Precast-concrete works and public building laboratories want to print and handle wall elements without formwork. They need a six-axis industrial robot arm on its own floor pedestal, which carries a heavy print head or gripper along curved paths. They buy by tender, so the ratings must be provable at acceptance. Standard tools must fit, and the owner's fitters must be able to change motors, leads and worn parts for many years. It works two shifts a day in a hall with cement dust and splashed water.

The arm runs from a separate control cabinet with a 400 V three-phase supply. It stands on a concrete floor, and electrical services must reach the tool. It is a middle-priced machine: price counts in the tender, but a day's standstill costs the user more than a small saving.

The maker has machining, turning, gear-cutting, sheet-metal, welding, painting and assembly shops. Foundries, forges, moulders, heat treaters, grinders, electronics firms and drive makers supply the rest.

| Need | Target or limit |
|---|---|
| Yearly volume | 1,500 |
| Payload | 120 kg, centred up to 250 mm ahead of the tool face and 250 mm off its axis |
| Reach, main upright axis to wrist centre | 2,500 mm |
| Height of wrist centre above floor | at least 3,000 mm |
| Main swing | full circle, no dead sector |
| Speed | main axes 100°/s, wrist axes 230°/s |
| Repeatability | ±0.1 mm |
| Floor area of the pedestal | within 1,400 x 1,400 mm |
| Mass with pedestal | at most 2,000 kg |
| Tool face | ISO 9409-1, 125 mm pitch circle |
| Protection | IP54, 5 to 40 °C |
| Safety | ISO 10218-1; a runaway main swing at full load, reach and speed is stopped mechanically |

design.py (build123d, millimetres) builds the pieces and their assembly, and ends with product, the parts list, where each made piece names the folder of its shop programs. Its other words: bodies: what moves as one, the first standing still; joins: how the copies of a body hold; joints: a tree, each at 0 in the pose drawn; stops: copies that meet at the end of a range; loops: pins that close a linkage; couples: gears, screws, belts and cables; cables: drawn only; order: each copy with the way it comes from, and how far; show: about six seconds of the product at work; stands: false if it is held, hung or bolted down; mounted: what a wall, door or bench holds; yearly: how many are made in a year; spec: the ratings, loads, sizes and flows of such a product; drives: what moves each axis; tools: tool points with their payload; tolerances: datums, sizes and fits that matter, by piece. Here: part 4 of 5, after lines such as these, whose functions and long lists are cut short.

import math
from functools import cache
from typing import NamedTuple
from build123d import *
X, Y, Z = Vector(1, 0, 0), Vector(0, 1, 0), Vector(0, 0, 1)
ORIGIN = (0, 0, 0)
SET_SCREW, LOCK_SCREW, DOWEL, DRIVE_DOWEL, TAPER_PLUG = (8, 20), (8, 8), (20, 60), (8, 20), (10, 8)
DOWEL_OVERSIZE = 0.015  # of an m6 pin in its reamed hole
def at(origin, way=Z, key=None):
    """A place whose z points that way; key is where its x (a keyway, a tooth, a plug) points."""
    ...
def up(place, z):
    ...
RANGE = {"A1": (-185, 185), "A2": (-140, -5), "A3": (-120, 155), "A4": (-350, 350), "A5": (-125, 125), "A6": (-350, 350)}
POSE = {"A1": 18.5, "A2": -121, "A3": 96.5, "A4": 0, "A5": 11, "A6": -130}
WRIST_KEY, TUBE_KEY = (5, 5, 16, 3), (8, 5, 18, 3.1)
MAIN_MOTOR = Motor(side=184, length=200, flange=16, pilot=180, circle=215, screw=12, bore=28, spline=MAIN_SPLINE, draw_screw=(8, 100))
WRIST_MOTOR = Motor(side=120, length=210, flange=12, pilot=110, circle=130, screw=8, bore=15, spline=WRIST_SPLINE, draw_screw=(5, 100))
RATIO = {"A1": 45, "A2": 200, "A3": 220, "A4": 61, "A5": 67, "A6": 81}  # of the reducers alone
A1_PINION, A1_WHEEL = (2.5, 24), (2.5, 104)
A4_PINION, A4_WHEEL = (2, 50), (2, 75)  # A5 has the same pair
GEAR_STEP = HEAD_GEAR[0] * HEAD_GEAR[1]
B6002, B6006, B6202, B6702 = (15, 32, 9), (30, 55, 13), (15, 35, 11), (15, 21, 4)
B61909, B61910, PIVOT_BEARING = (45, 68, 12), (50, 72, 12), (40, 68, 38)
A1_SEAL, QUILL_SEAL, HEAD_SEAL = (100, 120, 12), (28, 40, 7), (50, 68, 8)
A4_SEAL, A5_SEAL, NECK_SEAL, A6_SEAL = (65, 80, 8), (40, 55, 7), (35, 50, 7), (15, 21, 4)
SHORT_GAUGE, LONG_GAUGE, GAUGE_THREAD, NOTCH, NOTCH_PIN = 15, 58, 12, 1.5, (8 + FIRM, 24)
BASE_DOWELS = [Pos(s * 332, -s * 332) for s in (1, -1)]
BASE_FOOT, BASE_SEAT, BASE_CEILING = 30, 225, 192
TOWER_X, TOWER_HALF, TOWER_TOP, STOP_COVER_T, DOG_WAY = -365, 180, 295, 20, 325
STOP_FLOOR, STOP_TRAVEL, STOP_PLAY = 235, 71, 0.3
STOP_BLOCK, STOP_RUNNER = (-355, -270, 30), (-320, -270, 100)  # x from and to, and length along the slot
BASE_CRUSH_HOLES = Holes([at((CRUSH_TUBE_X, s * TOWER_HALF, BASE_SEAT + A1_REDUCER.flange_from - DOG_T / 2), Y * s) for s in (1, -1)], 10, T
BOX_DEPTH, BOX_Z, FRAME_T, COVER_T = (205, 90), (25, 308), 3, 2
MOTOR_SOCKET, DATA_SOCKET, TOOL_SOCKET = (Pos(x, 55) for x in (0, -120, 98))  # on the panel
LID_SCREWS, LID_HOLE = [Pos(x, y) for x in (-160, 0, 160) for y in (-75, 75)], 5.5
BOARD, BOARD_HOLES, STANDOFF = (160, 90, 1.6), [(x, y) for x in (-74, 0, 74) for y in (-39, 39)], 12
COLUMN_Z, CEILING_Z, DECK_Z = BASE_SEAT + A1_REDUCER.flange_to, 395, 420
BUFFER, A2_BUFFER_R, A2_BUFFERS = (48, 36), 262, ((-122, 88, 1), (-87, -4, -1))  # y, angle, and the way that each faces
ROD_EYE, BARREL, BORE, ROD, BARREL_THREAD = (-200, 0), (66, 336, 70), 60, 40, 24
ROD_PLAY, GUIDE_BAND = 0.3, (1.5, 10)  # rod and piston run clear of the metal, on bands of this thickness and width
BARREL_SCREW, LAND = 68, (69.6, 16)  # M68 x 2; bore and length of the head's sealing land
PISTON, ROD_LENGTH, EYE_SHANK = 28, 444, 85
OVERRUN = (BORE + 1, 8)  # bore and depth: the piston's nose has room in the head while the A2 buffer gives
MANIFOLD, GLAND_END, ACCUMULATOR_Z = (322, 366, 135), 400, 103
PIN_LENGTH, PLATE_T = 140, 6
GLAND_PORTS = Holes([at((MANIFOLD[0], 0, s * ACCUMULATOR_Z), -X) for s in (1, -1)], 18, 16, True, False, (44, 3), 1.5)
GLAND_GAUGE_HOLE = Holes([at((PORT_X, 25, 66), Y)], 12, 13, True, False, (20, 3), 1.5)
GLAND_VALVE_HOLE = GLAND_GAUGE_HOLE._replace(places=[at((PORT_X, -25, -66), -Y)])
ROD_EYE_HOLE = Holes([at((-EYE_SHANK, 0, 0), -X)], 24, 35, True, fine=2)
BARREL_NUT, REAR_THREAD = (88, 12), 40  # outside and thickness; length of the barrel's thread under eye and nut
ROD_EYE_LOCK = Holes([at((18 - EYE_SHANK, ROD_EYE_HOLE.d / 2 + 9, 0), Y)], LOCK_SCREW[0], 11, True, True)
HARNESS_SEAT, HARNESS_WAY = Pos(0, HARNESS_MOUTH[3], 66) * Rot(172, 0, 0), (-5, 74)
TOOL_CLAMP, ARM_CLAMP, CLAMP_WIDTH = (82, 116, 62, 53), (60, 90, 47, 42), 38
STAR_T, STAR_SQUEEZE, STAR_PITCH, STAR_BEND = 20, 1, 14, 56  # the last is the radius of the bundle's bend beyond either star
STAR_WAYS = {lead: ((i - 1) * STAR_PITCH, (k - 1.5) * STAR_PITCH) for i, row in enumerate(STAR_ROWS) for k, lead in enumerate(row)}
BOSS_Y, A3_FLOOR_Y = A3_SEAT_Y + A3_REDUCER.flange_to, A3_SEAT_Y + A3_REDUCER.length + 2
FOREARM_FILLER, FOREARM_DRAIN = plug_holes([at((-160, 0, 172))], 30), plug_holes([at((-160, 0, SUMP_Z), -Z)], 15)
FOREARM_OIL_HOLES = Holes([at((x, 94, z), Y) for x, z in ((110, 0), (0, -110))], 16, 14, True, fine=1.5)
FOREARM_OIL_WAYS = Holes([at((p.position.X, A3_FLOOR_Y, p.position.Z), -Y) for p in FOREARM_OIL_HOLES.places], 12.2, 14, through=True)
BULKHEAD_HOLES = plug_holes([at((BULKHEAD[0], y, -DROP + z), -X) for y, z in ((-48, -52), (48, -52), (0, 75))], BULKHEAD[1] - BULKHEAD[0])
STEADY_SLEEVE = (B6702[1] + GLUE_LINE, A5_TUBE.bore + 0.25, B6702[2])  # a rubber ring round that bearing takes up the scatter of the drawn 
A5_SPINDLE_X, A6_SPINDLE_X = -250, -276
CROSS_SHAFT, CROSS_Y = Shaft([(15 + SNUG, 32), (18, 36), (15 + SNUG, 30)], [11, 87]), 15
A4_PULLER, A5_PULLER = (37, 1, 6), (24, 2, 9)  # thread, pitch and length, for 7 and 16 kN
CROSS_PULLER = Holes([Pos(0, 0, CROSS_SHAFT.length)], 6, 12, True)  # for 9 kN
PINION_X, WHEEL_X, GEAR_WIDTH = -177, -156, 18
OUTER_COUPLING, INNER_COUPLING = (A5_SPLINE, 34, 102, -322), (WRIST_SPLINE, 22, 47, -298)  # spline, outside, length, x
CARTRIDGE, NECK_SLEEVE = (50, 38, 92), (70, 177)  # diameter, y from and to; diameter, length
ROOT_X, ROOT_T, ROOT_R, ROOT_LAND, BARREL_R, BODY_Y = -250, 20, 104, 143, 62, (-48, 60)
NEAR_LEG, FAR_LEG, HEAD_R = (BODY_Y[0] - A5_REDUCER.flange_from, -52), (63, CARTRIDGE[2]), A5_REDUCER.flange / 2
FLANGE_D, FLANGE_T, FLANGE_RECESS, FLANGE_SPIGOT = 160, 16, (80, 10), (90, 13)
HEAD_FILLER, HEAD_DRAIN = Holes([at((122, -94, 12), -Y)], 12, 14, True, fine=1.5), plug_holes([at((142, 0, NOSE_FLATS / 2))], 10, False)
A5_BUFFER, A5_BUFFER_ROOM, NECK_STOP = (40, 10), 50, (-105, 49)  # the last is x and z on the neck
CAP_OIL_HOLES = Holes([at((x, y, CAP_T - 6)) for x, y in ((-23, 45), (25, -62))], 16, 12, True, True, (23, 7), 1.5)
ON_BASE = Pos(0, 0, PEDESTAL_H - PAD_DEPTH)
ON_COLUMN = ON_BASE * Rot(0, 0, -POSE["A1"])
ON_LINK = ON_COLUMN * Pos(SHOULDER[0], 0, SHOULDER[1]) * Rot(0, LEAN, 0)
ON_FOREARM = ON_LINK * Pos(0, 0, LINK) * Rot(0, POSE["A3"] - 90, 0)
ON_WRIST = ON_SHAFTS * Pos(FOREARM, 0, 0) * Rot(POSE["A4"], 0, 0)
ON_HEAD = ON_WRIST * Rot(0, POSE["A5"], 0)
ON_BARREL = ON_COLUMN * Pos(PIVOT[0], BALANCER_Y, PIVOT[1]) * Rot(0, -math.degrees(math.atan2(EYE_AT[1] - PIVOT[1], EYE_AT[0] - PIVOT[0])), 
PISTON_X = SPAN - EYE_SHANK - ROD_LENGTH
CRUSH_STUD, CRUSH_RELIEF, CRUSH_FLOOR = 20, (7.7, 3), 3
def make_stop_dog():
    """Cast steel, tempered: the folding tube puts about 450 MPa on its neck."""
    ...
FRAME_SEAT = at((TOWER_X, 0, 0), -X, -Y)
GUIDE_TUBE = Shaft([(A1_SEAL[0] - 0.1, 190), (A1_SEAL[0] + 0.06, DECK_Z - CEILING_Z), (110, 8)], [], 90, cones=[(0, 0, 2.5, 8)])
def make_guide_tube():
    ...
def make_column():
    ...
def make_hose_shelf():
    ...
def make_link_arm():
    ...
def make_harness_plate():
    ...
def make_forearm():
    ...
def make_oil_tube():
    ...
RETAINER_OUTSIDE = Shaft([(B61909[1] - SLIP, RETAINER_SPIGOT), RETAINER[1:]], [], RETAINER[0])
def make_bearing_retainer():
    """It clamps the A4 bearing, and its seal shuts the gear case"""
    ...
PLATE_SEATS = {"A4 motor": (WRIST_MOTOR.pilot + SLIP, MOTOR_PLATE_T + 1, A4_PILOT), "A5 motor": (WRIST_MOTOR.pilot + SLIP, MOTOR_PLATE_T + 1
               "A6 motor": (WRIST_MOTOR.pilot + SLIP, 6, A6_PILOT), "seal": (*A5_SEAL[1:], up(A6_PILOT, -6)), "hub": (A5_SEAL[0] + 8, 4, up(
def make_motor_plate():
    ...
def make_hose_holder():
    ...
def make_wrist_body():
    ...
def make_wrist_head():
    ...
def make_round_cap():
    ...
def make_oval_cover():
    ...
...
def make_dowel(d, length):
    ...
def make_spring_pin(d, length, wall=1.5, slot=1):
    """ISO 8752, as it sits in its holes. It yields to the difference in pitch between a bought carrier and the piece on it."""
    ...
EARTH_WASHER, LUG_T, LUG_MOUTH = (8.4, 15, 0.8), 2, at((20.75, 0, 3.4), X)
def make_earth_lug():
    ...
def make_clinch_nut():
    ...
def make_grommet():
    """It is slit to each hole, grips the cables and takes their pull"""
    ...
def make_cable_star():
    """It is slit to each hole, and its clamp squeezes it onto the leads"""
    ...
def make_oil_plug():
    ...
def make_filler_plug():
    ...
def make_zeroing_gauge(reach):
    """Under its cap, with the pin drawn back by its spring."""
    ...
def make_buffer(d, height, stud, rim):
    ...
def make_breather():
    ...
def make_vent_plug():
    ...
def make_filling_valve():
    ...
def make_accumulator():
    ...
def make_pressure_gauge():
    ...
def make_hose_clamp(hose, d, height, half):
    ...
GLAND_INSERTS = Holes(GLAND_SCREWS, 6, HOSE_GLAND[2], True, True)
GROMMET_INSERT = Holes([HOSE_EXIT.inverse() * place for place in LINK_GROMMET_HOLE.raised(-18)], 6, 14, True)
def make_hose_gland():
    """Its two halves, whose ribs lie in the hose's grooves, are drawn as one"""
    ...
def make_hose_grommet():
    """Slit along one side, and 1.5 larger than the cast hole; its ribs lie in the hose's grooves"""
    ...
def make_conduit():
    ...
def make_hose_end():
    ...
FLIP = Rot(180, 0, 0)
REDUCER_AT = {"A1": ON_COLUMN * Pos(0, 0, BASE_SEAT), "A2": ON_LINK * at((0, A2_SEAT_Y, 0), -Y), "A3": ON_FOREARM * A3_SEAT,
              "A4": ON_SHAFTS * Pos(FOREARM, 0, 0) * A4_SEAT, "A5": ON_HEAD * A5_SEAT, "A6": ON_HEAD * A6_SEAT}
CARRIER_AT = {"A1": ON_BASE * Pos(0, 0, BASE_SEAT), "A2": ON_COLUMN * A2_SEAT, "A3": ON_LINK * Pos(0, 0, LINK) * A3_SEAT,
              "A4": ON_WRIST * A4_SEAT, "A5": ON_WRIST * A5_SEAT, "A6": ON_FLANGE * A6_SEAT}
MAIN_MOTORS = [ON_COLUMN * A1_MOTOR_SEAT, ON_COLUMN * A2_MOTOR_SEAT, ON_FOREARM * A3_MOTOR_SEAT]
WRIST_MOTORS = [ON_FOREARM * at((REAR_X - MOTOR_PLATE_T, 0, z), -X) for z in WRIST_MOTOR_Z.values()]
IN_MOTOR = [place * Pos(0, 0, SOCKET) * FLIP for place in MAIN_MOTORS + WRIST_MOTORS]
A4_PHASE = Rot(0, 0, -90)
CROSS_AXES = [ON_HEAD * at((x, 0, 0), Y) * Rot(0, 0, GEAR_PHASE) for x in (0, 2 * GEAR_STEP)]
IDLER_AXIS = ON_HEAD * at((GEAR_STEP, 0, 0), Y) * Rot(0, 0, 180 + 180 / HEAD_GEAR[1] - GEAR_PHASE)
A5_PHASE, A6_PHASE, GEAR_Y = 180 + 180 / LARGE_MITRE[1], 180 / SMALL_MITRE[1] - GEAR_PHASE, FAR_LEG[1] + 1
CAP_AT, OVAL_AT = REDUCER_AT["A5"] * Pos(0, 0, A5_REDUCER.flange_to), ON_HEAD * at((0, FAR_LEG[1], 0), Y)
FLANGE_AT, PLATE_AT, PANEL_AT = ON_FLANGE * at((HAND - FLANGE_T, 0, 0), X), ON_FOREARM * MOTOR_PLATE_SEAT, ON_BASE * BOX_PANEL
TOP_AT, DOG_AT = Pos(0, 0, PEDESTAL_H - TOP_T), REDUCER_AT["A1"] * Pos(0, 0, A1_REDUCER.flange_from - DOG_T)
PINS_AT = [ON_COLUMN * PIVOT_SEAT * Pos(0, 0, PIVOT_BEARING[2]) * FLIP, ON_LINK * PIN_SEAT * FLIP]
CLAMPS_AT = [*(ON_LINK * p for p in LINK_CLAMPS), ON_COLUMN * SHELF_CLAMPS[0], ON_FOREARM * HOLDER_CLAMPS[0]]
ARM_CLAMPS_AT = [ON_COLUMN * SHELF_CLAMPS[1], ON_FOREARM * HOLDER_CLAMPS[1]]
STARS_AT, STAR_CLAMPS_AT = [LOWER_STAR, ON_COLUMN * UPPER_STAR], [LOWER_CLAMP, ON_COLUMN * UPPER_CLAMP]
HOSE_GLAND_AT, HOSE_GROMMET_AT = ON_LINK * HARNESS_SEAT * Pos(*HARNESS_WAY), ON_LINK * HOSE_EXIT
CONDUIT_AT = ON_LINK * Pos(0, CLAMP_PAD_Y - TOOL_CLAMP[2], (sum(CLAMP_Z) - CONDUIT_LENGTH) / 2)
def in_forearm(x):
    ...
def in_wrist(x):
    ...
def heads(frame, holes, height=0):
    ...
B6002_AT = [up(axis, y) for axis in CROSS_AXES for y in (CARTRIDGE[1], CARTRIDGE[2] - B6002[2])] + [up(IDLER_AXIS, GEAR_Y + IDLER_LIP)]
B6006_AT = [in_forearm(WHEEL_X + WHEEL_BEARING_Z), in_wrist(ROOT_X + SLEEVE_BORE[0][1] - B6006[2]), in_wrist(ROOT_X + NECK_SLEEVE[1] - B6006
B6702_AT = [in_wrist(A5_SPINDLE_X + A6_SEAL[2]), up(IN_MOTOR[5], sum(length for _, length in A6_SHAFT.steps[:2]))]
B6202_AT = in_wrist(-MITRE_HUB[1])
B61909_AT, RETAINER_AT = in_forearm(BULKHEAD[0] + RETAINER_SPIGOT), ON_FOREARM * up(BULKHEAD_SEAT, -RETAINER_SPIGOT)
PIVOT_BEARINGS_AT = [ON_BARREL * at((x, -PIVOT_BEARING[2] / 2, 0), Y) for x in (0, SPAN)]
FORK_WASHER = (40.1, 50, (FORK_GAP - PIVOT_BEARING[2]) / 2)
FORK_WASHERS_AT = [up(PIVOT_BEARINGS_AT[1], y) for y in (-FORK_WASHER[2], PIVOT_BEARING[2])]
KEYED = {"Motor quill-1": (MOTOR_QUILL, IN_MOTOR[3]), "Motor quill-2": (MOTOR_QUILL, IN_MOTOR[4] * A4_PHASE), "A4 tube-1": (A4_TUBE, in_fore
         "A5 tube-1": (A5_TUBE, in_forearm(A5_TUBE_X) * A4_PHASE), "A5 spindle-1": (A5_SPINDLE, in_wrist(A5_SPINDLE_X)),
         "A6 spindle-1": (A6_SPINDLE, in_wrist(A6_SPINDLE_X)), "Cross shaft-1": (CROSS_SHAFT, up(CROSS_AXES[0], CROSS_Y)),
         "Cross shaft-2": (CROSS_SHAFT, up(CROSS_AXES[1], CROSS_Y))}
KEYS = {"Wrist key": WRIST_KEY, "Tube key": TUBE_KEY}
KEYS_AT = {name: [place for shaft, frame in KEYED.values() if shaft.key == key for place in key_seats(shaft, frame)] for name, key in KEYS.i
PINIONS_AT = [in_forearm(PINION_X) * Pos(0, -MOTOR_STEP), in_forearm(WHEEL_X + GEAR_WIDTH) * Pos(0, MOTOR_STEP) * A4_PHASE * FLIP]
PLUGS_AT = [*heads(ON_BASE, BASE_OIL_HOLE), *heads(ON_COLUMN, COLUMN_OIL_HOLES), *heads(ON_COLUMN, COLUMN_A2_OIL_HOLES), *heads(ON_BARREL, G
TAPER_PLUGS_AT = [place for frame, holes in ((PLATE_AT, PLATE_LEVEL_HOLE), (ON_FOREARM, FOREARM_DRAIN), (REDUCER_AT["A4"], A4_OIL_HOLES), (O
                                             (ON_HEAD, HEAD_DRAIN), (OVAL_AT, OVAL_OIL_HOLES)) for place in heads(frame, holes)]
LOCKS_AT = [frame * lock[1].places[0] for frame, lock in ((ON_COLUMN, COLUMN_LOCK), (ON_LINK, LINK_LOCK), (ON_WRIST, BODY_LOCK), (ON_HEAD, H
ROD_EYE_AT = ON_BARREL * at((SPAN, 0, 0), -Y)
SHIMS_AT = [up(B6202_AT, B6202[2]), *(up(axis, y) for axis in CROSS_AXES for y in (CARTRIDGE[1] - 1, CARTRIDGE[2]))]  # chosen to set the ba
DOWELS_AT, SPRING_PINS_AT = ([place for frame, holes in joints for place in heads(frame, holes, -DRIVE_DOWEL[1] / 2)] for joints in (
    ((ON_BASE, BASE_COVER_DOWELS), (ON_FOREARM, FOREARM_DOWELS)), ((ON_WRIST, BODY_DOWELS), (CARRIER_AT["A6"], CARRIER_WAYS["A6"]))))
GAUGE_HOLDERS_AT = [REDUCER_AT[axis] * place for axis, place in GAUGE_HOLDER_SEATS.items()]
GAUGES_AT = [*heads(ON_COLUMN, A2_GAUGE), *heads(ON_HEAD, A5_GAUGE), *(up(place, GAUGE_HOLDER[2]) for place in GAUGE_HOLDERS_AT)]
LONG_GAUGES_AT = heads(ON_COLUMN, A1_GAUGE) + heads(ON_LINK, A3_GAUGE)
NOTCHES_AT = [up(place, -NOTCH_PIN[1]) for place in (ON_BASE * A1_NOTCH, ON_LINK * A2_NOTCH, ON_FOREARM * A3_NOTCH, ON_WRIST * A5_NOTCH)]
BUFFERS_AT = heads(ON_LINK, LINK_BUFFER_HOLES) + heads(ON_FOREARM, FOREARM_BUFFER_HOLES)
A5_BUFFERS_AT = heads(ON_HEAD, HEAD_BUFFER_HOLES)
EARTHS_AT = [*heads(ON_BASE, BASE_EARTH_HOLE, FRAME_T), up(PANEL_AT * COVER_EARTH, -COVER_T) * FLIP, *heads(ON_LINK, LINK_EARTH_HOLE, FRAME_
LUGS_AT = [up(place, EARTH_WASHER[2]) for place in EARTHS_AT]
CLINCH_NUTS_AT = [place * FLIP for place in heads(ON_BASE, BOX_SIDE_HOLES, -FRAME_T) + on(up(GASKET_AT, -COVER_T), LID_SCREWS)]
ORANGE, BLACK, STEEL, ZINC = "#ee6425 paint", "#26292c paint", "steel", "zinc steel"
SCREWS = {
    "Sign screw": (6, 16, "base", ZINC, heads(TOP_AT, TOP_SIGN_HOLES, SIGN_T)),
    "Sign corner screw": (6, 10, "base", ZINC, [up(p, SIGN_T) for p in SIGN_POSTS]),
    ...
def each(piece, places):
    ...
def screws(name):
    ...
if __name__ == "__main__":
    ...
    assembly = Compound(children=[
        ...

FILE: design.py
        *each(make_nut(32, 36, 5), [up(PANEL_AT * p, -COVER_T) * FLIP for p in (DATA_SOCKET, TOOL_SOCKET)]),  # Lock nut
        ON_COLUMN * make_column(),  # Column-1
        DOG_AT * make_stop_dog(),  # Stop dog-1
        up(ON_COLUMN, CEILING_Z - GUIDE_TUBE.steps[0][1]) * make_guide_tube(),  # Guide tube-1
        ON_COLUMN * make_hose_shelf(),  # Hose shelf-1
        ON_LINK * make_link_arm(),  # Link arm-1
        ON_LINK * HARNESS_SEAT * make_harness_plate(),  # Harness plate-1
        ON_FOREARM * make_forearm(),  # Forearm-1
        PLATE_AT * make_motor_plate(),  # Motor plate-1
        ON_FOREARM * make_hose_holder(),  # Hose holder-1
        ON_WRIST * make_wrist_body(),  # Wrist body-1
        ON_HEAD * make_wrist_head(),  # Wrist head-1
        CAP_AT * make_round_cap(),  # Round cap-1
        OVAL_AT * make_oval_cover(),  # Oval cover-1
        FLANGE_AT * make_tool_flange(),  # Tool flange-1
        up(FLANGE_AT, FLANGE_T - FLANGE_RECESS[1]) * make_flange_disc(),  # Flange disc-1
        REDUCER_AT["A1"] * make_reducer_case("A1"),  # A1 reducer case-1
        CARRIER_AT["A1"] * make_reducer_carrier("A1"),  # A1 reducer carrier-1
        REDUCER_AT["A1"] * Rot(0, 0, 180 / A1_WHEEL[1]) * make_reducer_input("A1"),  # A1 reducer input-1
        REDUCER_AT["A2"] * make_reducer_case("A2"),  # A2 reducer case-1
        CARRIER_AT["A2"] * make_reducer_carrier("A2"),  # A2 reducer carrier-1
        CARRIER_AT["A2"] * Rot(0, 0, 180) * make_reducer_input("A2"),  # A2 reducer input-1
        REDUCER_AT["A3"] * make_reducer_case("A3"),  # A3 reducer case-1
        CARRIER_AT["A3"] * make_reducer_carrier("A3"),  # A3 reducer carrier-1
        REDUCER_AT["A3"] * Rot(0, 0, 90) * make_reducer_input("A3"),  # A3 reducer input-1
        REDUCER_AT["A4"] * make_reducer_case("A4"),  # A4 reducer case-1
        CARRIER_AT["A4"] * make_reducer_carrier("A4"),  # A4 reducer carrier-1
        REDUCER_AT["A4"] * A4_PHASE.inverse() * make_reducer_input("A4"),  # A4 reducer input-1
        REDUCER_AT["A5"] * make_reducer_case("A5"),  # A5 reducer case-1
        CARRIER_AT["A5"] * make_reducer_carrier("A5"),  # A5 reducer carrier-1
        CARRIER_AT["A5"] * Rot(0, 0, A5_PHASE) * make_reducer_input("A5"),  # A5 reducer input-1
        REDUCER_AT["A6"] * make_reducer_case("A6"),  # A6 reducer case-1
        CARRIER_AT["A6"] * make_reducer_carrier("A6"),  # A6 reducer carrier-1
        REDUCER_AT["A6"] * Rot(0, 0, -A6_PHASE) * make_reducer_input("A6"),  # A6 reducer input-1
        *each(make_motor_housing(MAIN_MOTOR), MAIN_MOTORS),  # Main motor
        *each(make_motor_stator(MAIN_MOTOR), MAIN_MOTORS),  # Main stator
        *each(make_motor_rotor(MAIN_MOTOR), MAIN_MOTORS),  # Main rotor
        *each(make_motor_brake(MAIN_MOTOR), MAIN_MOTORS),  # Main brake
        *each(make_motor_resolver(MAIN_MOTOR), MAIN_MOTORS),  # Main resolver
        *each(make_motor_housing(WRIST_MOTOR), WRIST_MOTORS),  # Wrist motor
        *each(make_motor_stator(WRIST_MOTOR), WRIST_MOTORS),  # Wrist stator
        *each(make_motor_rotor(WRIST_MOTOR), WRIST_MOTORS),  # Wrist rotor
        *each(make_motor_brake(WRIST_MOTOR), WRIST_MOTORS),  # Wrist brake
        *each(make_motor_resolver(WRIST_MOTOR), WRIST_MOTORS),  # Wrist resolver
        IN_MOTOR[0] * make_a1_pinion(),  # A1 pinion-1
        IN_MOTOR[1] * make_a2_quill(),  # A2 quill-1
        IN_MOTOR[2] * make_a3_quill(),  # A3 quill-1
        *each(make_shaft_seal(*QUILL_SEAL), [up(MAIN_MOTORS[1], -5) * FLIP, ON_FOREARM * at((0, A3_FLOOR_Y + QUILL_SEAL[2], 0), -Y)]),  # Quill seal
        *each(make_motor_quill(), [KEYED[f"Motor quill-{k}"][1] for k in (1, 2)]),  # Motor quill
        *each(make_key(WRIST_KEY), KEYS_AT["Wrist key"]),  # Wrist key
        *each(make_key(TUBE_KEY), KEYS_AT["Tube key"]),  # Tube key
        *each(make_a4_pinion(), PINIONS_AT),  # A4 pinion
        in_forearm(WHEEL_X) * A4_PHASE * make_a4_wheel(),  # A4 wheel-1
        KEYED["A5 tube-1"][1] * make_a5_wheel(),  # A5 wheel-1
        up(RETAINER_AT, RETAINER_OUTSIDE.length - A4_SEAL[2]) * make_shaft_seal(*A4_SEAL),  # A4 seal-1
        *each(make_shaft_seal(*A5_SEAL), [in_forearm(WHEEL_X + A5_SEAL[2]) * FLIP, PLATE_AT * PLATE_SEATS["seal"][2] * FLIP]),  # A5 seal
        up(B6006_AT[0], -SNAP_RING[2]) * make_split_ring(*SNAP_RING, 14),  # Snap ring-1
        KEYED["A4 tube-1"][1] * make_a4_tube(),  # A4 tube-1
        KEYED["A5 tube-1"][1] * make_a5_tube(),  # A5 tube-1
        IN_MOTOR[5] * make_a6_shaft(),  # A6 shaft-1
        in_wrist(OUTER_COUPLING[3]) * make_outer_coupling(),  # Outer coupling-1
        in_wrist(INNER_COUPLING[3]) * make_inner_coupling(),  # Inner coupling-1
        in_wrist(A5_SPINDLE_X) * make_a5_spindle(),  # A5 spindle-1
        in_wrist(A6_SPINDLE_X) * make_a6_spindle(),  # A6 spindle-1
        in_wrist(ROOT_X) * make_neck_sleeve(),  # Neck sleeve-1
        up(B6006_AT[2], -SLEEVE_BORE[2][1]) * make_shaft_seal(*NECK_SEAL),  # Neck seal-1
        in_wrist(A5_SPINDLE_X) * make_shaft_seal(*A6_SEAL),  # A6 seal-1
        *each(make_large_mitre(), [in_wrist(0) * FLIP, ON_WRIST * at(ORIGIN, -Y) * Rot(0, 0, A5_PHASE)]),  # Large mitre gear
        *each(make_small_mitre(), [in_wrist(0) * FLIP, *CROSS_AXES, ON_HEAD * at((2 * GEAR_STEP, 0, 0), X) * Rot(0, 0, A6_PHASE)]),  # Small mitre gear
        *each(make_cross_shaft(), [up(axis, CROSS_Y) for axis in CROSS_AXES]),  # Cross shaft
        *each(make_bearing_cartridge(), [up(axis, CARTRIDGE[1]) for axis in CROSS_AXES]),  # Bearing cartridge
        *each(make_head_gear(), [up(axis, GEAR_Y) for axis in CROSS_AXES]),  # Head gear
        up(IDLER_AXIS, GEAR_Y) * make_idler_gear(),  # Idler gear-1
        up(IDLER_AXIS, FAR_LEG[1] - IDLER_STUD.steps[0][1]) * make_idler_stud(),  # Idler stud-1
        up(OVAL_AT, -B61910[2] - 10) * make_shaft_seal(*HEAD_SEAL),  # Head seal-1
        *each(make_inner_ring(*B6002), B6002_AT),  # Cross bearing inner
        *each(make_outer_ring(*B6002), B6002_AT),  # Cross bearing outer
        *each(make_inner_ring(*B6006), B6006_AT),  # A5 bearing inner
        *each(make_outer_ring(*B6006), B6006_AT),  # A5 bearing outer
        B6202_AT * make_inner_ring(*B6202),  # A6 bearing inner-1
        B6202_AT * make_outer_ring(*B6202),  # A6 bearing outer-1
        *each(make_inner_ring(*B6702), B6702_AT),  # Steady bearing inner
        *each(make_outer_ring(*B6702), B6702_AT),  # Steady bearing outer
        B6702_AT[1] * make_washer(*STEADY_SLEEVE),  # Steady sleeve-1
        B61909_AT * make_inner_ring(*B61909),  # A4 bearing inner-1
        B61909_AT * make_outer_ring(*B61909),  # A4 bearing outer-1
        up(OVAL_AT, -B61910[2]) * make_inner_ring(*B61910),  # Head bearing inner-1
        up(OVAL_AT, -B61910[2]) * make_outer_ring(*B61910),  # Head bearing outer-1
        *each(make_inner_ring(*PIVOT_BEARING), PIVOT_BEARINGS_AT),  # Pivot bearing inner
        *each(make_outer_ring(*PIVOT_BEARING), PIVOT_BEARINGS_AT),  # Pivot bearing outer
        *each(make_washer(*FORK_WASHER), FORK_WASHERS_AT),  # Fork washer
        ON_BARREL * make_cylinder_eye(),  # Cylinder eye-1
        ON_BARREL * at((BARREL[0], 0, 0), X) * make_barrel(),  # Barrel-1
        ON_BARREL * at((BARREL[0] + BARREL_THREAD, 0, 0), X) * make_barrel_nut(),  # Barrel nut-1
        ON_BARREL * make_cylinder_head(),  # Cylinder head-1
        ON_BARREL * at((PISTON_X, 0, 0), X) * make_piston_rod(),  # Piston rod-1
        ROD_EYE_AT * make_rod_eye(),  # Rod eye-1
        ON_BARREL * at((PISTON_X + PISTON_GROOVES["seal"][1], 0, 0), X) * make_u_cup(BORE - 2 * SEAL_GROOVE[0]),  # Piston seal-1
        ON_BARREL * at((PISTON_X + PISTON_GROOVES["guide band"][1], 0, 0), X) * make_guide_band(BORE),  # Piston band-1

        ON_BARREL * at((BAND_X, 0, 0), X) * make_guide_band(ROD + 2 * GUIDE_BAND[0]),  # Rod band-1
        ON_BARREL * at((WIPER_X, 0, 0), X) * make_wiper(),  # Wiper-1
        ON_BARREL * at((SEAL_X + SEAL_GROOVE[1], 0, 0), -X) * make_u_cup(ROD),  # Rod seal-1
        ON_BARREL * at((sum(O_RING_GROOVE[1:]) / 2, 0, 0), X) * make_o_ring(69),  # Barrel seal-1
        *each(make_accumulator(), heads(ON_BARREL, GLAND_PORTS)),  # Accumulator
        heads(ON_BARREL, GLAND_GAUGE_HOLE)[0] * make_pressure_gauge(),  # Pressure gauge-1
        heads(ON_BARREL, GLAND_VALVE_HOLE)[0] * make_filling_valve(),  # Filling valve-1
        heads(ON_BARREL, EYE_VENT)[0] * make_breather(),  # Breather-1
        heads(ROD_EYE_AT, ROD_EYE_LOCK, -1)[0] * make_set_screw(*LOCK_SCREW),  # Lock screw-1
        *each(make_pivot_pin(), PINS_AT),  # Pivot pin
        *each(make_pin_plate(), [up(p, -PLATE_T) for p in PINS_AT]),  # Pin plate
        *each(make_oil_plug(), PLUGS_AT),  # Oil plug
        *each(make_oil_plug(), heads(CAP_AT, CAP_OIL_HOLES)),  # Cap plug
        *each(make_set_screw(16, 10), heads(ON_FOREARM, FOREARM_OIL_HOLES)),  # A3 plug
        *each(make_set_screw(*TAPER_PLUG), TAPER_PLUGS_AT),  # Taper plug
        *each(make_set_screw(*TAPER_PLUG), heads(ON_FOREARM, BULKHEAD_HOLES)),  # Bulkhead plug
        heads(ON_FOREARM, FOREARM_FILLER)[0] * make_vent_plug(),  # Vent plug-1
        heads(ON_HEAD, HEAD_FILLER)[0] * make_filler_plug(),  # Filler plug-1
        *each(make_zeroing_gauge(SHORT_GAUGE), GAUGES_AT),  # Zeroing gauge
        *each(make_zeroing_gauge(LONG_GAUGE), LONG_GAUGES_AT),  # Long gauge
        *each(make_gauge_holder(), GAUGE_HOLDERS_AT),  # Gauge holder
        *each(make_notch_pin(), NOTCHES_AT),  # Notch pin
        *each(make_buffer(*BUFFER, (10, 16), 8), BUFFERS_AT),  # Buffer
        *each(make_buffer(*A5_BUFFER, (8, 12), 2), A5_BUFFERS_AT),  # A5 buffer
        *each(make_hose_clamp(*TOOL_CLAMP), CLAMPS_AT),  # Tool hose clamp
        *each(make_hose_clamp(*ARM_CLAMP), ARM_CLAMPS_AT),  # Arm hose clamp
        *each(make_hose_clamp(*TOOL_CLAMP), STAR_CLAMPS_AT),  # Star clamp
        *each(make_cable_star(), STARS_AT),  # Cable star
        HOSE_GLAND_AT * make_hose_gland(),  # Hose gland-1
        HOSE_GROMMET_AT * make_hose_grommet(),  # Hose grommet-1
        CONDUIT_AT * make_conduit(),  # Conduit-1
        CLAMPS_AT[3] * at((0, 0, TOOL_CLAMP[2]), Y) * make_hose_end(),  # Hose end-1
        *each(make_dowel(*DOWEL), [up(ON_BASE * p, BASE_FOOT - 2 - DOWEL[1]) for p in BASE_DOWELS]),  # Base dowel
        *each(make_dowel(DRIVE_DOWEL[0] + DOWEL_OVERSIZE, DRIVE_DOWEL[1]), DOWELS_AT),  # Dowel
        *each(make_spring_pin(*DRIVE_DOWEL), SPRING_PINS_AT),  # Spring pin
        *each(make_clinch_nut(), CLINCH_NUTS_AT),  # Clinch nut
        ON_BASE * FRAME_SEAT * make_grommet(),  # Cable grommet-1
        *each(make_washer(*EARTH_WASHER), EARTHS_AT),  # Earth washer
        *each(make_earth_lug(), LUGS_AT),  # Earth lug
        up(LUGS_AT[1], LUG_T) * make_nut(8, 13, 6.8),  # Earth nut-1
        *each(make_oil_tube(), [p * FLIP for p in heads(ON_FOREARM, FOREARM_OIL_WAYS, -2)]),  # Oil tube
        RETAINER_AT * make_bearing_retainer(),  # Bearing retainer-1
        *each(make_washer(15.1, 21, 1), SHIMS_AT),  # Small shim
        up(B6006_AT[2], B6006[2]) * make_washer(30.1, 42, 1),  # A5 shim-1
        up(B61909_AT, -1) * make_washer(45.1, 55, 1),  # A4 shim-1
        *each(make_set_screw(*SET_SCREW), LOCKS_AT),  # Set screw
        *screws("Sign screw"),  # Sign screw
        *screws("Sign corner screw"),  # Sign corner screw
        *screws("Earth screw"),  # Earth screw
        *screws("Retainer screw"),  # Retainer screw
        *screws("Link earth screw"),  # Link earth screw
        *screws("A1 pinion screw"),  # A1 pinion screw
        *screws("A4 pinion screw"),  # A4 pinion screw
        *screws("A5 pinion screw"),  # A5 pinion screw
        *screws("A4 gauge screw"),  # A4 gauge screw
        *screws("A6 gauge screw"),  # A6 gauge screw
        *screws("A1 carrier screw"),  # A1 carrier screw
        *screws("Stop cover screw"),  # Stop cover screw
        *screws("Box screw"),  # Box screw
        *screws("Box cover screw"),  # Box cover screw
        *screws("Box lid screw"),  # Box lid screw
        *screws("Board screw"),  # Board screw
        *screws("Socket screw"),  # Socket screw
        *screws("Lower clamp screw"),  # Lower clamp screw
        *screws("Upper clamp screw"),  # Upper clamp screw
        *screws("A1 case screw"),  # A1 case screw
        *screws("Dog screw"),  # Dog screw
        *screws("A2 carrier screw"),  # A2 carrier screw
        *screws("A1 motor screw"),  # A1 motor screw
        *screws("A2 motor screw"),  # A2 motor screw
        *screws("Shelf screw"),  # Shelf screw
        *screws("Shelf long screw"),  # Shelf long screw
        *screws("Shelf short screw"),  # Shelf short screw
        *screws("Rear pin screw"),  # Rear pin screw
        *screws("Front pin screw"),  # Front pin screw
        *screws("A2 case screw"),  # A2 case screw
        *screws("A3 carrier screw"),  # A3 carrier screw
        *screws("Link clamp screw"),  # Link clamp screw
        *screws("Harness screw"),  # Harness screw
        *screws("Gland screw"),  # Gland screw
        *screws("Grommet screw"),  # Grommet screw
        *screws("A3 case screw"),  # A3 case screw
        *screws("A3 motor screw"),  # A3 motor screw
        *screws("Motor plate screw"),  # Motor plate screw
        *screws("Wrist motor screw"),  # Wrist motor screw
        *screws("Holder screw"),  # Holder screw
        *screws("Holder long screw"),  # Holder long screw
        *screws("Holder short screw"),  # Holder short screw
        *screws("A4 case screw"),  # A4 case screw
        *screws("A4 carrier screw"),  # A4 carrier screw
        *screws("A5 carrier screw"),  # A5 carrier screw
        *screws("A5 case screw"),  # A5 case screw
        *screws("Cap screw"),  # Cap screw
        *screws("Oval cover screw"),  # Oval cover screw
        *screws("A6 case screw"),  # A6 case screw
        *screws("Flange screw"),  # Flange screw
    ])


# The product

def made(material, finish, *names):
    return {name: {"folder": name.lower().replace(" ", "_"), "material": material, "finish": finish} for name in names}


def bought(what, finish, grams, material="steel", **more):
    return {"bought": what, "finish": finish, "material": material, "grams": grams, **more}


def point(place, *local):
    return [round(v, 3) for v in (place * Pos(*(local or ORIGIN))).position]


def way(place, local=Z):
    return [round(v, 6) for v in (place * Pos(Vector(local).normalized())).position - place.position]


def tapped(holes):
    return [{"male": False, "d": holes.d, "pitch": holes.pitch, "from": point(p), "to": point(p, 0, 0, -holes.depth)} for p in holes.places]


def thread(male, d, pitch, start, end, axis=Z):
    return [{"male": male, "d": d, "pitch": pitch, "from": list(axis * start), "to": list(axis * end)}]


def copies(name, *numbers):
    return [f"{name}-{k}" for k in numbers]


def all_of(name, count=None):
    return copies(name, *range(1, (count or len(SCREWS[name][4])) + 1))


def keys(shaft):
    """The name of that shaft's keys, and their numbers."""
    name = next(name for name, key in KEYS.items() if key == KEYED[shaft][0].key)
    owners = [owner for owner, (other, _) in KEYED.items() if other.key == KEYS[name] for _ in other.keys]
    return name, [k + 1 for k, owner in enumerate(owners) if owner == shaft]


def keyed(*shafts):
    return [*shafts, *(copy for name, numbers in map(keys, shafts) for copy in copies(name, *numbers))]


def motor(size, *numbers, parts=("motor", "stator", "brake", "resolver")):
    return [f"{size} {part}-{k}" for k in numbers for part in parts]


def reducer(axis):
    return [f"{axis} reducer {part}-1" for part in ("case", "carrier", "input")]


def bearing(name, k=1):
    return [f"{name} bearing inner-{k}", f"{name} bearing outer-{k}"]


MOTOR_PARTS = {"motor": (BLACK, "aluminium"), "stator": ("copper", "copper"), "rotor": (STEEL, "steel"), "brake": ("blackened steel", "steel"), "resolver": (ZINC, "steel")}
MOTOR_DATA = {"Main": ("AC servomotor 400 V 5.5 kW at 2000 rpm, 26 N m rated, 66 peak, 4500 rpm at most, with 24 V 50 N m brake, resolver and shaft seal, splined socket 28", (7000, 9500, 5500, 2700, 300)),
              "Wrist": ("AC servomotor 400 V 2.6 kW at 2500 rpm, 10 N m rated, 25 peak, 4500 rpm at most, with 24 V 20 N m brake, resolver and shaft seal, splined socket 15", (3000, 3800, 2300, 1100, 300))}
# Rated and peak torque at the joint in N m, speed in degrees a second, and grams of case, carrier and input.
DRIVE_DATA = {"A1": (3700, 9200, 136, (44000, 84000, 9000)), "A2": (4200, 10500, 130, (15000, 52000, 1700)), "A3": (3700, 9200, 120, (14000, 30000, 1600)),
              "A4": (730, 1800, 292, (5500, 12000, 1000)), "A5": (780, 1900, 258, (6500, 5000, 1200)), "A6": (410, 1000, 284, (4500, 3000, 250))}
BEARING_DATA = {"Cross": ("deep groove ball bearing 6002-2RS C3 15 x 32 x 9", 30), "A5": ("deep groove ball bearing 6006-2RS C3 30 x 55 x 13", 120),
                "A6": ("deep groove ball bearing 6202-2RS C3 15 x 35 x 11", 45), "Steady": ("deep groove ball bearing 61702-2RS C3 15 x 21 x 4", 3.6),
                "A4": ("deep groove ball bearing 61909-2RS C3 45 x 68 x 12", 135), "Head": ("deep groove ball bearing 61910-2RS C3 50 x 72 x 12", 135),
                "Pivot": ("sealed cylindrical roller bearing NNF 5008, 40 x 68 x 38", 540)}

PIECES = {
    **made("mild steel S235", BLACK, "Pedestal top", "Pedestal wall", "Pedestal foot", "Hose shelf", "Hose holder", "Pin plate"),
    **made("mild steel S235", ORANGE, "Gauge holder"),
    **made("aluminium 5052-H32", "white paint", "Sign", "Plaque"),
    **made("steel DC01", BLACK, "Box frame", "Box cover", "Box lid", "Harness plate"),
    **made("rubber EPDM", "black rubber", "Lid gasket"),
    **made("aluminium 6061-T6", "aluminium", "Oil tube", "Bearing retainer"),
    **made("stainless steel 304", "stainless steel", "Flange disc"),
    **made("FR4", "green plastic", "Resolver board"),
    **made("ductile iron", BLACK, "Base", "Cylinder eye", "Cylinder head", "Rod eye"),
    **made("ductile iron", ORANGE, "Column", "Link arm", "Wrist body"),
    **made("alloy steel 42CrMo4", ORANGE, "Stop dog"),
    **made("alloy steel 42CrMo4", "blackened steel", "Trailing stop"),
    **made("aluminium A356", ORANGE, "Forearm", "Wrist head", "Round cap", "Oval cover"),
    **made("aluminium 6061-T6", ORANGE, "Motor plate"),
    **made("structural steel S355", BLACK, "Barrel", "Barrel nut", "Stop cover", "Crush tube"),
    **made("steel C45", STEEL, "Guide tube", "Neck sleeve", "Bearing cartridge", "Idler stud", "Notch pin"),
    **made("alloy steel 42CrMo4", STEEL, "Tool flange", "Pivot pin", "A2 quill", "A3 quill", "Motor quill", "A4 tube", "A5 tube", "A6 shaft", "A5 spindle", "A6 spindle", "Cross shaft"),
    **made("alloy steel 42CrMo4", "chrome", "Piston rod"),
    **made("case-hardening steel 16MnCr5", STEEL, "A1 pinion", "A4 pinion", "A4 wheel", "A5 wheel", "Head gear", "Idler gear", "Outer coupling", "Inner coupling"),
    **made("mild steel S235", BLACK, "Clamp bar"),
    **{name: {"bought": f"ISO4762 M{d}x{length}", "finish": finish} for name, (d, length, _, finish, _) in SCREWS.items()},
    **{name: {"bought": size} for name, size in {
        "Anchor": "ROD M20x115", "Anchor washer": "ISO7089 M20", "Anchor nut": "ISO4032 M20", "Levelling bolt": "ISO4017 M20x150", "Sign nut": "ISO4032 M6",
        "Base washer": "ISO7089 M24", "Base bolt": "ISO4017 M24x65", "Standoff": f"STANDOFF M3x{STANDOFF}", "Socket nut": "ISO4032 M4",
        "Barrel seal": "ORING 69x3.5", "Base dowel": "ISO2338 20x60", "Clinch nut": "CLINCH M5", "Set screw": "ISO4026 M8x20",
        "Levelling nut": "ISO4035 M20", "Levelling washer": "ISO7089 M20", "Earth nut": "ISO4032 M8"}.items()},
    "Dowel": bought("hardened dowel pin 8 m6 x 20, steel, ISO 8734", STEEL, 7.9),
    "Spring pin": bought("slotted spring pin 8 x 20, heavy duty, spring steel, ISO 8752", "blackened steel", 4.4, "spring steel"),
    "Lock screw": bought("socket set screw M8x8 with brass pad", ZINC, 2.5, threads=thread(True, 8, 1.25, 0, -8)),
    "Snap ring": bought("snap ring SB 55 for bores, spring steel", "blackened steel", 4.2, "spring steel", flexible=True),
    "Fork washer": bought("spacer ring 40 x 50 x 5, steel, ground to fill the fork", STEEL, 27),
    **{name: bought(f"split guide band {size} x 9.7, PTFE with bronze", "brown plastic", grams, "PTFE", flexible=True)
       for name, size, grams in (("Piston band", "57 x 60", 8), ("Rod band", "40 x 43", 6))},
    "Steady sleeve": bought("rubber ring 21 x 22.25 x 4, FKM, 80 Shore A", "black rubber", 0.3, "rubber FKM"),
    "Wiper": bought("rod wiper 40 x 48 x 5, polyurethane", "blue plastic", 3, "TPU"),
    "Breather": bought("breather filter M5, sintered bronze", "brass", 4, "brass", threads=thread(True, 5, 0.8, 0, -5)),
    "Filling valve": bought("filling and test coupling M12x1.5 with check valve, sealing ring and cap, 400 bar", ZINC, 70, threads=thread(True, 12, 1.5, 0, -11)),
    **{f"{which} box seal": bought(f"edge seal for 3 mm sheet, EPDM, cut to {length} mm and mitred", "black rubber", grams, "rubber EPDM")
       for which, length, grams in (("Lower", 770, 68), ("Upper", 540, 46))},
    "Earth lug": bought("bare ring terminal 10 mm2, M8", "tin", 3.4, "copper"),
    "Earth washer": bought("serrated lock washer DIN 6798 A 8.4", ZINC, 0.8),
    **{name: bought(f"hydraulic rod seal {size} x 7, polyurethane u-cup, 400 bar", "blue plastic", 6, "TPU") for name, size in (("Piston seal", "50 x 60"), ("Rod seal", "40 x 50"))},
    **{name: bought(f"shim ring {size} x 1, steel, DIN 988", STEEL, grams) for name, size, grams in (("Small shim", "15 x 21", 1.3), ("A5 shim", "30 x 42", 5.3), ("A4 shim", "45 x 55", 6.1))},
    "Cable grommet": bought("split multi-cable grommet 180 x 110 with strain relief", "black rubber", 430, "rubber NBR"),
    **{f"{size} {part}": bought(what, finish, grams, material)
       for size, (what, masses) in MOTOR_DATA.items() for (part, (finish, material)), grams in zip(MOTOR_PARTS.items(), masses)},
    **{name[:-2]: bought(f"cycloidal reducer {REDUCERS[axis].flange} mm, {RATIO[axis]} to 1, {rated} N m, with main bearings and seals", finish, grams)
       for axis, (rated, _, _, masses) in DRIVE_DATA.items() for name, finish, grams in zip(reducer(axis), (ORANGE, STEEL, STEEL), masses)},
    **{f"{name} bearing {part}": bought(what, STEEL, grams * share / 3) for name, (what, grams) in BEARING_DATA.items() for part, share in (("inner", 1), ("outer", 2))},
    **{name: bought("rotary shaft seal {} x {} x {}, type A, FKM".format(*size), "black rubber", grams, "rubber FKM")
       for name, size, grams in (("A1 seal", A1_SEAL, 80), ("Quill seal", QUILL_SEAL, 10), ("Head seal", HEAD_SEAL, 28), ("A4 seal", A4_SEAL, 26),
                                 ("A5 seal", A5_SEAL, 17), ("Neck seal", NECK_SEAL, 15), ("A6 seal", A6_SEAL, 1.5))},
    "Tube key": bought("low parallel key DIN6885-3 A 8 x 5 x 18, steel C45", STEEL, 5),
    "Wrist key": bought("parallel key DIN6885 A 5 x 5 x 16, steel C45", STEEL, 3),
    "Large mitre gear": bought("hardened mitre bevel gear, module 2, 32 teeth, bore 30 with keyway, ground seat 35 G7", STEEL, 410),
    "Small mitre gear": bought("hardened mitre bevel gear, module 2, 20 teeth, bore 15 with keyway", STEEL, 95),
    **{name: bought("screw plug DIN908 M16x1.5 with sealing ring", finish, 22, threads=thread(True, 16, 1.5, 0, -11)) for name, finish in (("Oil plug", ZINC), ("Cap plug", ORANGE))},
    **{name: bought("taper screw plug DIN906 M10x1", finish, 3.9, threads=thread(True, 10, 1, 0, -8)) for name, finish in (("Bulkhead plug", ZINC), ("Taper plug", ORANGE))},
    "A3 plug": bought("taper screw plug DIN906 M16x1.5", ZINC, 13, threads=thread(True, 16, 1.5, 0, -10)),
    "Vent plug": bought("breather plug M10x1 with sealing ring and a membrane that is oil-tight in any position", ZINC, 10, threads=thread(True, 10, 1, 0, -8)),
    "Filler plug": bought("domed oil filler plug M12x1.5 with sealing ring", ORANGE, 45, threads=thread(True, 12, 1.5, 0, -11)),
    **{name: bought(f"gauge cartridge M12 with sprung pin and cap, reach {reach}", ORANGE, grams, threads=thread(True, GAUGE_THREAD, 1.75, 0, -8))
       for name, reach, grams in (("Zeroing gauge", SHORT_GAUGE, 45), ("Long gauge", LONG_GAUGE, 68))},
    "Buffer": bought("polyurethane stop buffer 48 x 36 with M10 stud", "white plastic", 110, "TPU", threads=thread(True, 10, 1.5, 0, -16)),
    "A5 buffer": bought("polyurethane stop buffer 40 x 10, 90 Shore A, with M8 stud", "white plastic", 30, "TPU", threads=thread(True, 8, 1.25, 0, -12)),
    "Accumulator": bought("hydraulic diaphragm accumulator 0.95 l, 330 bar, with nitrogen valve and burst disc, sealed stud M18x1.5", BLACK, 4600, threads=thread(True, 18, 1.5, 0, -14)),
    "Pressure gauge": bought("pressure gauge 63, 0 to 400 bar, M12x1.5 with sealing ring at the back", "stainless steel", 210, threads=thread(True, 12, 1.5, 0, -11)),
    **{name: bought("hinged conduit clamp NW70", "black plastic", 260, "PA6") for name in ("Tool hose clamp", "Star clamp")},
    "Cable star": bought("slit cable star NW70, strain relief for twelve leads", "black rubber", 110, "rubber NBR"),
    "Arm hose clamp": bought("hinged conduit clamp NW52", "black plastic", 180, "PA6"),
    "Hose gland": bought("split flanged conduit gland NW52 with bell mouth and two M6 inserts", "black plastic", 65, "PA6", threads=tapped(GLAND_INSERTS)),
    "Hose grommet": bought("slit conduit grommet NW52 for a 96 hole, with bell mouth and M6 insert", "black rubber", 260, "rubber NBR", threads=tapped(GROMMET_INSERT)),
    "Conduit": bought("corrugated conduit NW70, polyamide", "black plastic", 450, "PA6"),
    "Hose end": bought("conduit end piece NW70 with tool socket", "black plastic", 320, "PA6"),
    "Motor socket": bought("heavy-duty bulkhead socket 24B, 690 V 40 A, six motor and brake modules", "grey paint", 420, "aluminium"),
    "Round socket": bought("circular panel socket M32, 17 pins, 60 V 9 A", ZINC, 110, "brass", threads=thread(True, 32, 1.5, 0, -14)),
    "Lock nut": bought("lock nut M32x1.5", ZINC, 13, "brass", threads=thread(False, 32, 1.5, 0, 5)),
}
BARREL_LENGTH = BARREL[1] - BARREL[0]
THREADS = {
    **{f"{axis} reducer carrier": tapped(holes) for axis, holes in CARRIER_HOLES.items() if holes.tapped},
    **{f"{axis} reducer case": [one for holes in sets for one in tapped(holes)] for axis, sets in CASE_THREADS.items()},
    "Main rotor": tapped(draw_thread(MAIN_MOTOR)),
    "Wrist rotor": tapped(draw_thread(WRIST_MOTOR)),
    "Barrel": thread(True, BARREL_SCREW, 2, 0, REAR_THREAD) + thread(True, BARREL_SCREW, 2, BARREL_LENGTH - BARREL_THREAD, BARREL_LENGTH),
    "Barrel nut": thread(False, BARREL_SCREW, 2, 0, BARREL_NUT[1]),
    "Cylinder eye": thread(False, BARREL_SCREW, 2, BARREL[0], BARREL[0] + BARREL_THREAD, X),
    "Cylinder head": thread(False, BARREL_SCREW, 2, BARREL[1] - BARREL_THREAD, BARREL[1], X),
    "Piston rod": thread(True, ROD_EYE_HOLE.d, 2, ROD_LENGTH + 5, PISTON_ROD.length),
    "Rod eye": tapped(ROD_EYE_HOLE),
    "Base": tapped(BASE_CRUSH_HOLES),
    "Crush tube": thread(True, BASE_CRUSH_HOLES.d, BASE_CRUSH_HOLES.pitch, 0, CRUSH_STUD - CRUSH_RELIEF[1]),
    "A4 tube": thread(False, *A4_PULLER[:2], 0, A4_PULLER[2]),
    "A5 tube": thread(False, *A5_PULLER[:2], 0, A5_PULLER[2]),
    "Cross shaft": tapped(CROSS_PULLER),
}
for piece, threads in THREADS.items():
    PIECES[piece]["threads"] = threads

BODIES = {
    "base": ["Base-1"],
    "trailing stop": ["Trailing stop-1"],
    "column": ["Column-1", "A1 reducer case-1", "A2 reducer carrier-1", "Stop dog-1", "Guide tube-1", "Hose shelf-1", *motor("Main", 1, 2), "Quill seal-1",
               "Pivot pin-1", "Pin plate-1", "Pivot bearing inner-1", *copies("Oil plug", 2, 3, 4, 5), "Long gauge-1", "Zeroing gauge-1", "Set screw-1",
               "Tool hose clamp-3", "Arm hose clamp-1", "Star clamp-2", "Cable star-2"],
    "A1 centre gear": ["A1 reducer input-1"],
    "A1 rotor": ["Main rotor-1", "A1 pinion-1"],
    "A2 rotor": ["Main rotor-2", "A2 quill-1", "A2 reducer input-1"],
    "link arm": ["Link arm-1", "A2 reducer case-1", "A3 reducer carrier-1", "Pivot pin-2", "Pin plate-2", "Pivot bearing inner-2", *all_of("Fork washer", 2), "Long gauge-2",
                 "Notch pin-2", *copies("Tool hose clamp", 1, 2), "Conduit-1", "Harness plate-1", "Earth washer-3", "Earth lug-3", *copies("Buffer", 1, 2), "Set screw-2",
                 "Hose gland-1", "Hose grommet-1"],
    "cylinder": ["Cylinder eye-1", "Barrel-1", "Cylinder head-1", "Rod band-1", "Rod seal-1", "Wiper-1", "Barrel seal-1", *all_of("Accumulator", 2), "Pressure gauge-1",
                 *copies("Oil plug", 6, 7), "Filling valve-1", "Breather-1", "Barrel nut-1", "Pivot bearing outer-1"],
    "piston": ["Piston rod-1", "Piston band-1", "Piston seal-1", "Rod eye-1", "Lock screw-1", "Pivot bearing outer-2"],
    "forearm": ["Forearm-1", "A3 reducer case-1", "A4 reducer case-1", "Motor plate-1", "Hose holder-1", *motor("Main", 3), *motor("Wrist", 1, 2, 3), "Quill seal-2",
                "A4 bearing outer-1", *all_of("A3 plug", 2), *copies("Buffer", 3, 4), "Tool hose clamp-4", "Arm hose clamp-2", "Hose end-1",
                *all_of("Oil tube", 2), "Bearing retainer-1", "A4 seal-1", "A5 seal-2", *all_of("Bulkhead plug", 3), *copies("Taper plug", 1, 2, 3, 4),
                *copies("Dowel", 3, 4), "Notch pin-3", "Gauge holder-1", "Zeroing gauge-3", "Vent plug-1"],
    "A3 rotor": ["Main rotor-3", "A3 quill-1", "A3 reducer input-1"],
    "A4 rotor": ["Wrist rotor-1", *keyed("Motor quill-1"), "A4 pinion-1"],
    "A4 tube": [*keyed("A4 tube-1"), "A4 wheel-1", "A4 shim-1", "A4 bearing inner-1", "A5 bearing outer-1", "Snap ring-1", "A5 seal-1", "A4 reducer input-1"],
    "A5 rotor": ["Wrist rotor-2", *keyed("Motor quill-2"), "A4 pinion-2"],
    "wrist": ["Wrist body-1", "A4 reducer carrier-1", "A5 reducer carrier-1", "Neck sleeve-1", "Neck seal-1", *copies("A5 bearing outer", 2, 3), "Bearing cartridge-1",
              *copies("Cross bearing outer", 1, 2), "Head bearing inner-1", "Set screw-3", *copies("Taper plug", 5, 6), *copies("Spring pin", 1, 2, 3, 4), "Notch pin-4"],
    "A5 tube": [*keyed("A5 tube-1", "A5 spindle-1"), "A5 wheel-1", "Outer coupling-1", "Large mitre gear-1", "A5 shim-1", *all_of("A5 bearing inner", 3),
                "A6 bearing outer-1", *all_of("Steady bearing outer", 2), "Steady sleeve-1", "A6 seal-1"],
    "A5 input": ["A5 reducer input-1", "Large mitre gear-2"],
    "A6 rotor": ["Wrist rotor-3", "A6 shaft-1", *keyed("A6 spindle-1"), "Inner coupling-1", "Small mitre gear-1", "Small shim-1", "A6 bearing inner-1",
                 *all_of("Steady bearing inner", 2)],
    "first cross shaft": [*keyed("Cross shaft-1"), "Small mitre gear-2", "Head gear-1", *copies("Cross bearing inner", 1, 2), *copies("Small shim", 2, 3)],
    "head": ["Wrist head-1", "A5 reducer case-1", "A6 reducer case-1", "Round cap-1", "Oval cover-1", "Bearing cartridge-2", *copies("Cross bearing outer", 3, 4),
             "Idler stud-1", "Cross bearing inner-5", "Head bearing outer-1", "Head seal-1", *all_of("Cap plug", 2), "Set screw-4", "Filler plug-1",
             *copies("Taper plug", 7, 8, 9), "Gauge holder-2", *copies("Zeroing gauge", 2, 4), *all_of("A5 buffer", 2)],
    "idler": ["Idler gear-1", "Cross bearing outer-5"],
    "second cross shaft": [*keyed("Cross shaft-2"), "Small mitre gear-3", "Head gear-2", *copies("Cross bearing inner", 3, 4), *copies("Small shim", 4, 5)],
    "A6 input": ["A6 reducer input-1", "Small mitre gear-4"],
    "flange": ["Tool flange-1", "Flange disc-1", "A6 reducer carrier-1", *copies("Spring pin", 5, 6, 7)],
}
for piece, (_, _, body, _, _) in SCREWS.items():
    BODIES[body] += all_of(piece)

# Each bearing: its shaft and its housing, or None where that ring isn't pressed
SEATS = {("Cross", 1): ("Cross shaft-1", "Bearing cartridge-1"), ("Cross", 2): ("Cross shaft-1", "Bearing cartridge-1"), ("Cross", 3): ("Cross shaft-2", "Bearing cartridge-2"),
         ("Cross", 4): ("Cross shaft-2", "Bearing cartridge-2"), ("Cross", 5): ("Idler stud-1", "Idler gear-1"), ("A4", 1): ("A4 tube-1", "Forearm-1"),
         ("A5", 1): ("A5 tube-1", "A4 wheel-1"), ("A5", 2): ("A5 spindle-1", "Neck sleeve-1"), ("A5", 3): ("A5 spindle-1", "Neck sleeve-1"),
         ("A6", 1): ("A6 spindle-1", None), ("Steady", 1): ("A6 spindle-1", None),
         ("Head", 1): ("Bearing cartridge-1", "Wrist head-1"), ("Pivot", 1): (None, "Cylinder eye-1"), ("Pivot", 2): (None, "Rod eye-1")}
LID_NUTS = all_of("Clinch nut", len(CLINCH_NUTS_AT))[-len(LID_SCREWS):]
PRESSED = [("Guide tube-1", "Column-1"), ("A1 seal-1", "Base-1"), ("Quill seal-1", "Column-1"), ("Quill seal-2", "Forearm-1"), ("Head seal-1", "Wrist head-1"),
           ("A4 seal-1", "Bearing retainer-1"), ("A5 seal-1", "A4 wheel-1"), ("A5 seal-2", "Motor plate-1"), ("Neck seal-1", "Neck sleeve-1"), ("A6 seal-1", "A5 spindle-1"),
           ("A4 pinion-1", "Motor quill-1"), ("A4 pinion-2", "Motor quill-2"), ("Steady sleeve-1", "A5 tube-1"),
           ("Piston seal-1", "Piston rod-1"), ("Barrel seal-1", "Cylinder head-1"),  # sprung into their grooves and squeezed there
           ("Cable grommet-1", "Base-1"), *[(name, "Pedestal top-1") for name in all_of("Base dowel", 2)], *[(name, "Box frame-1") for name in all_of("Clinch nut", 4)],
           *[(name, "Box cover-1") for name in LID_NUTS], ("Hose grommet-1", "Link arm-1"),
           *zip(all_of("Dowel", len(DOWELS_AT)), ["Base-1"] * 2 + ["Forearm-1"] * 2),
           *zip(all_of("Spring pin", len(SPRING_PINS_AT)), ["A5 reducer carrier-1"] * 4 + ["A6 reducer carrier-1"] * 3),
           *zip(all_of("Notch pin", 4), ("Stop cover-1", "Link arm-1", "Forearm-1", "Wrist body-1")),
           ("A4 wheel-1", "A4 tube-1"), ("A5 wheel-1", "A5 tube-1"),  # drawn on by a puller, as the head gears are
           ("Large mitre gear-1", "A5 spindle-1"), ("Large mitre gear-2", "A5 reducer input-1"), ("Small mitre gear-1", "A6 spindle-1"),
           ("Small mitre gear-2", "Cross shaft-1"), ("Small mitre gear-3", "Cross shaft-2"), ("Small mitre gear-4", "A6 reducer input-1"),
           ("Head gear-1", "Cross shaft-1"), ("Head gear-2", "Cross shaft-2"), ("Neck sleeve-1", "Wrist body-1"), ("Bearing cartridge-1", "Wrist body-1"),
           ("Bearing cartridge-2", "Wrist head-1"), ("Idler stud-1", "Wrist head-1"), *[(name, "Box frame-1") for name in all_of("Standoff", len(BOARD_HOLES))],
           *[pair for which, mates in SEATS.items() for pair in zip(bearing(*which), mates) if pair[1]]]
# MAG fillet welds
WELDED = [(f"Pedestal wall-{k + 1}", other) for k in range(4)
          for other in ("Pedestal top-1", f"Pedestal wall-{(k + 1) % 4 + 1}", f"Pedestal foot-{(k + 2) % 4 + 1}", f"Pedestal foot-{(k + 3) % 4 + 1}")]
WELDED += [("Clamp bar-1", wall) for wall in copies("Pedestal wall", 2, 4)]
# The fixed faces of motors, reducers, motor plate, cap and cover are closed with flange sealant, which isn't drawn
JOINS = [*([*pair, "press"] for pair in PRESSED), *([*pair, "weld"] for pair in WELDED), ["Plaque-1", "Pedestal wall-2", "glue"], ["Flange disc-1", "Tool flange-1", "glue"],
         *([name, "Forearm-1", "glue"] for name in all_of("Oil tube", 2)),
         ["Outer coupling-1", "A5 spindle-1", "glue"], ["Inner coupling-1", "A6 spindle-1", "glue"],  # retaining compound; the splines that slide are greased
         ["Steady bearing inner-2", "A6 shaft-1", "glue"], ["Steady sleeve-1", "Steady bearing outer-2", "glue"], ["A6 bearing outer-1", "Large mitre gear-1", "glue"],
         ["Lower box seal-1", "Box frame-1", "glue"], ["Upper box seal-1", "Box frame-1", "glue"],
         ["Tool hose clamp-1", "Conduit-1", "clamp"], ["Tool hose clamp-2", "Conduit-1", "clamp"], ["Tool hose clamp-4", "Hose end-1", "clamp"],
         *([f"Star clamp-{k}", f"Cable star-{k}", "clamp"] for k in (1, 2))]

def hinge(name, carrier, place, axis, moves=None):
    joint = {"name": name, "type": "hinge", "on": carrier, "moves": moves or name, "at": point(place), "axis": way(place, axis)}
    return joint | ({"range": [end - POSE[name] for end in RANGE[name]]} if name in RANGE else {})


STROKE = [BARREL[0] - PISTON_X, BARREL[1] + OVERRUN[1] - PISTON - PISTON_X]
JOINTS = [
    hinge("A1", "base", REDUCER_AT["A1"], -Z, "column"),
    hinge("A2", "column", ON_LINK, Y, "link arm"),
    hinge("A3", "link arm", ON_FOREARM, Y, "forearm"),
    hinge("A4", "forearm", ON_WRIST, X, "wrist"),
    hinge("A5", "wrist", ON_HEAD, Y, "head"),
    hinge("A6", "head", up(FLANGE_AT, FLANGE_T), Z, "flange"),
    hinge("A1 centre gear", "column", REDUCER_AT["A1"], -Z),
    hinge("A1 rotor", "column", MAIN_MOTORS[0], -Z),
    hinge("A2 rotor", "column", MAIN_MOTORS[1], Z),
    hinge("A3 rotor", "forearm", MAIN_MOTORS[2], Z),
    hinge("A4 tube", "forearm", B61909_AT, Z),
    hinge("A4 rotor", "forearm", WRIST_MOTORS[0], -Z),
    hinge("A5 input", "wrist", CARRIER_AT["A5"], -Z),
    hinge("A5 tube", "wrist", B6006_AT[2], Z),  # its rear end runs in the A4 wheel
    hinge("A5 rotor", "forearm", WRIST_MOTORS[1], -Z),
    hinge("A6 input", "head", REDUCER_AT["A6"], -Z),
    hinge("second cross shaft", "head", B6002_AT[3], Z),
    hinge("idler", "head", B6002_AT[4], Z),
    hinge("first cross shaft", "wrist", B6002_AT[1], Z),
    hinge("A6 rotor", "wrist", B6202_AT, Z),  # it runs in its motor, on the forearm, and in the A5 spindle
    hinge("cylinder", "column", ON_BARREL, Y),
    {"name": "piston", "type": "slide", "on": "cylinder", "moves": "piston", "at": point(ON_BARREL, GLAND_END, 0, 0), "axis": way(ON_BARREL, X), "range": STROKE},
    {"name": "trailing stop", "type": "slide", "on": "base", "moves": "trailing stop", "at": point(ON_BASE, STOP_RUNNER[0], 0, TOWER_TOP), "axis": [0, 1, 0],
     "range": [-STOP_TRAVEL, STOP_TRAVEL]},
]


def couple(follows, drive, ratio, *between, **more):
    return {"follows": follows, "drive": drive, "ratio": ratio, "between": list(between), **more}


# The wrist is a differential: the A5 motor also turns with A4, and the A6 motor with A4 and A5. Each couple names its main driver alone
COUPLES = [
    *[couple(shaft, axis, sense * RATIO[axis], f"{axis} reducer input-1", f"{axis} reducer {output}-1", unit=True) for axis, shaft, output, sense in (
        ("A1", "A1 centre gear", "carrier", -1), ("A2", "A2 rotor", "case", -1), ("A3", "A3 rotor", "carrier", -1),
        ("A4", "A4 tube", "carrier", 1), ("A5", "A5 input", "case", -1), ("A6", "A6 input", "carrier", 1))],
    couple("A1 rotor", "A1 centre gear", -A1_WHEEL[1] / A1_PINION[1], "A1 pinion-1", "A1 reducer input-1"),
    couple("A4 rotor", "A4 tube", -A4_WHEEL[1] / A4_PINION[1], "A4 pinion-1", "A4 wheel-1"),
    couple("A5 tube", "A5 input", -1, "Large mitre gear-1", "Large mitre gear-2"),
    couple("A5 rotor", "A5 tube", -A4_WHEEL[1] / A4_PINION[1], "A4 pinion-2", "A5 wheel-1"),
    couple("second cross shaft", "A6 input", -1, "Small mitre gear-3", "Small mitre gear-4"),
    couple("idler", "second cross shaft", -1, "Idler gear-1", "Head gear-2"),
    couple("first cross shaft", "idler", -1, "Head gear-1", "Idler gear-1"),
    couple("A6 rotor", "first cross shaft", 1, "Small mitre gear-1", "Small mitre gear-2"),
]
MOTORS = [(size, k) for size in MOTOR_DATA for k in (1, 2, 3)]
DRIVES = [{"joint": axis, "by": motor(*which, parts=("stator", "rotor")), "rated": rated, "peak": peak, "speed": speed, "brake": True}
          | ({"with": "A4"} if axis in ("A5", "A6") else {})  # A6 with A5 too
          for (axis, (rated, peak, speed, _)), which in zip(DRIVE_DATA.items(), MOTORS)]

FRAMES = {"base": ON_BASE, "column": ON_COLUMN, "link arm": ON_LINK, "forearm": ON_FOREARM}


def via(body, *stations):
    """Points of a cable on that link: where, and which way it runs there."""
    return [[body, point(FRAMES[body], *where), way(FRAMES[body], heading)] for where, heading in stations]


def through(body, place, sense=1, offset=ORIGIN):
    return [[body, point(place, *offset), way(place, Z * sense)]]


def clamp_axis(place, clamp):
    return place * at((0, 0, clamp[2]), Y)


def cable(d, points, finish="black rubber"):
    return {"d": d, "finish": finish, "through": points}


def round_bend(body, star, lead, sense, angles):
    """Stations in the bend behind a star, which curls down (-1) or up (1) and to the rear."""
    x, y = STAR_WAYS[lead]
    centre = star * Pos(-STAR_BEND, y, sense * STAR_T / 2)
    return [station for angle in angles for station in through(body, centre * Rot(0, -sense * angle, 0), 1, (STAR_BEND + x, 0, 0))]
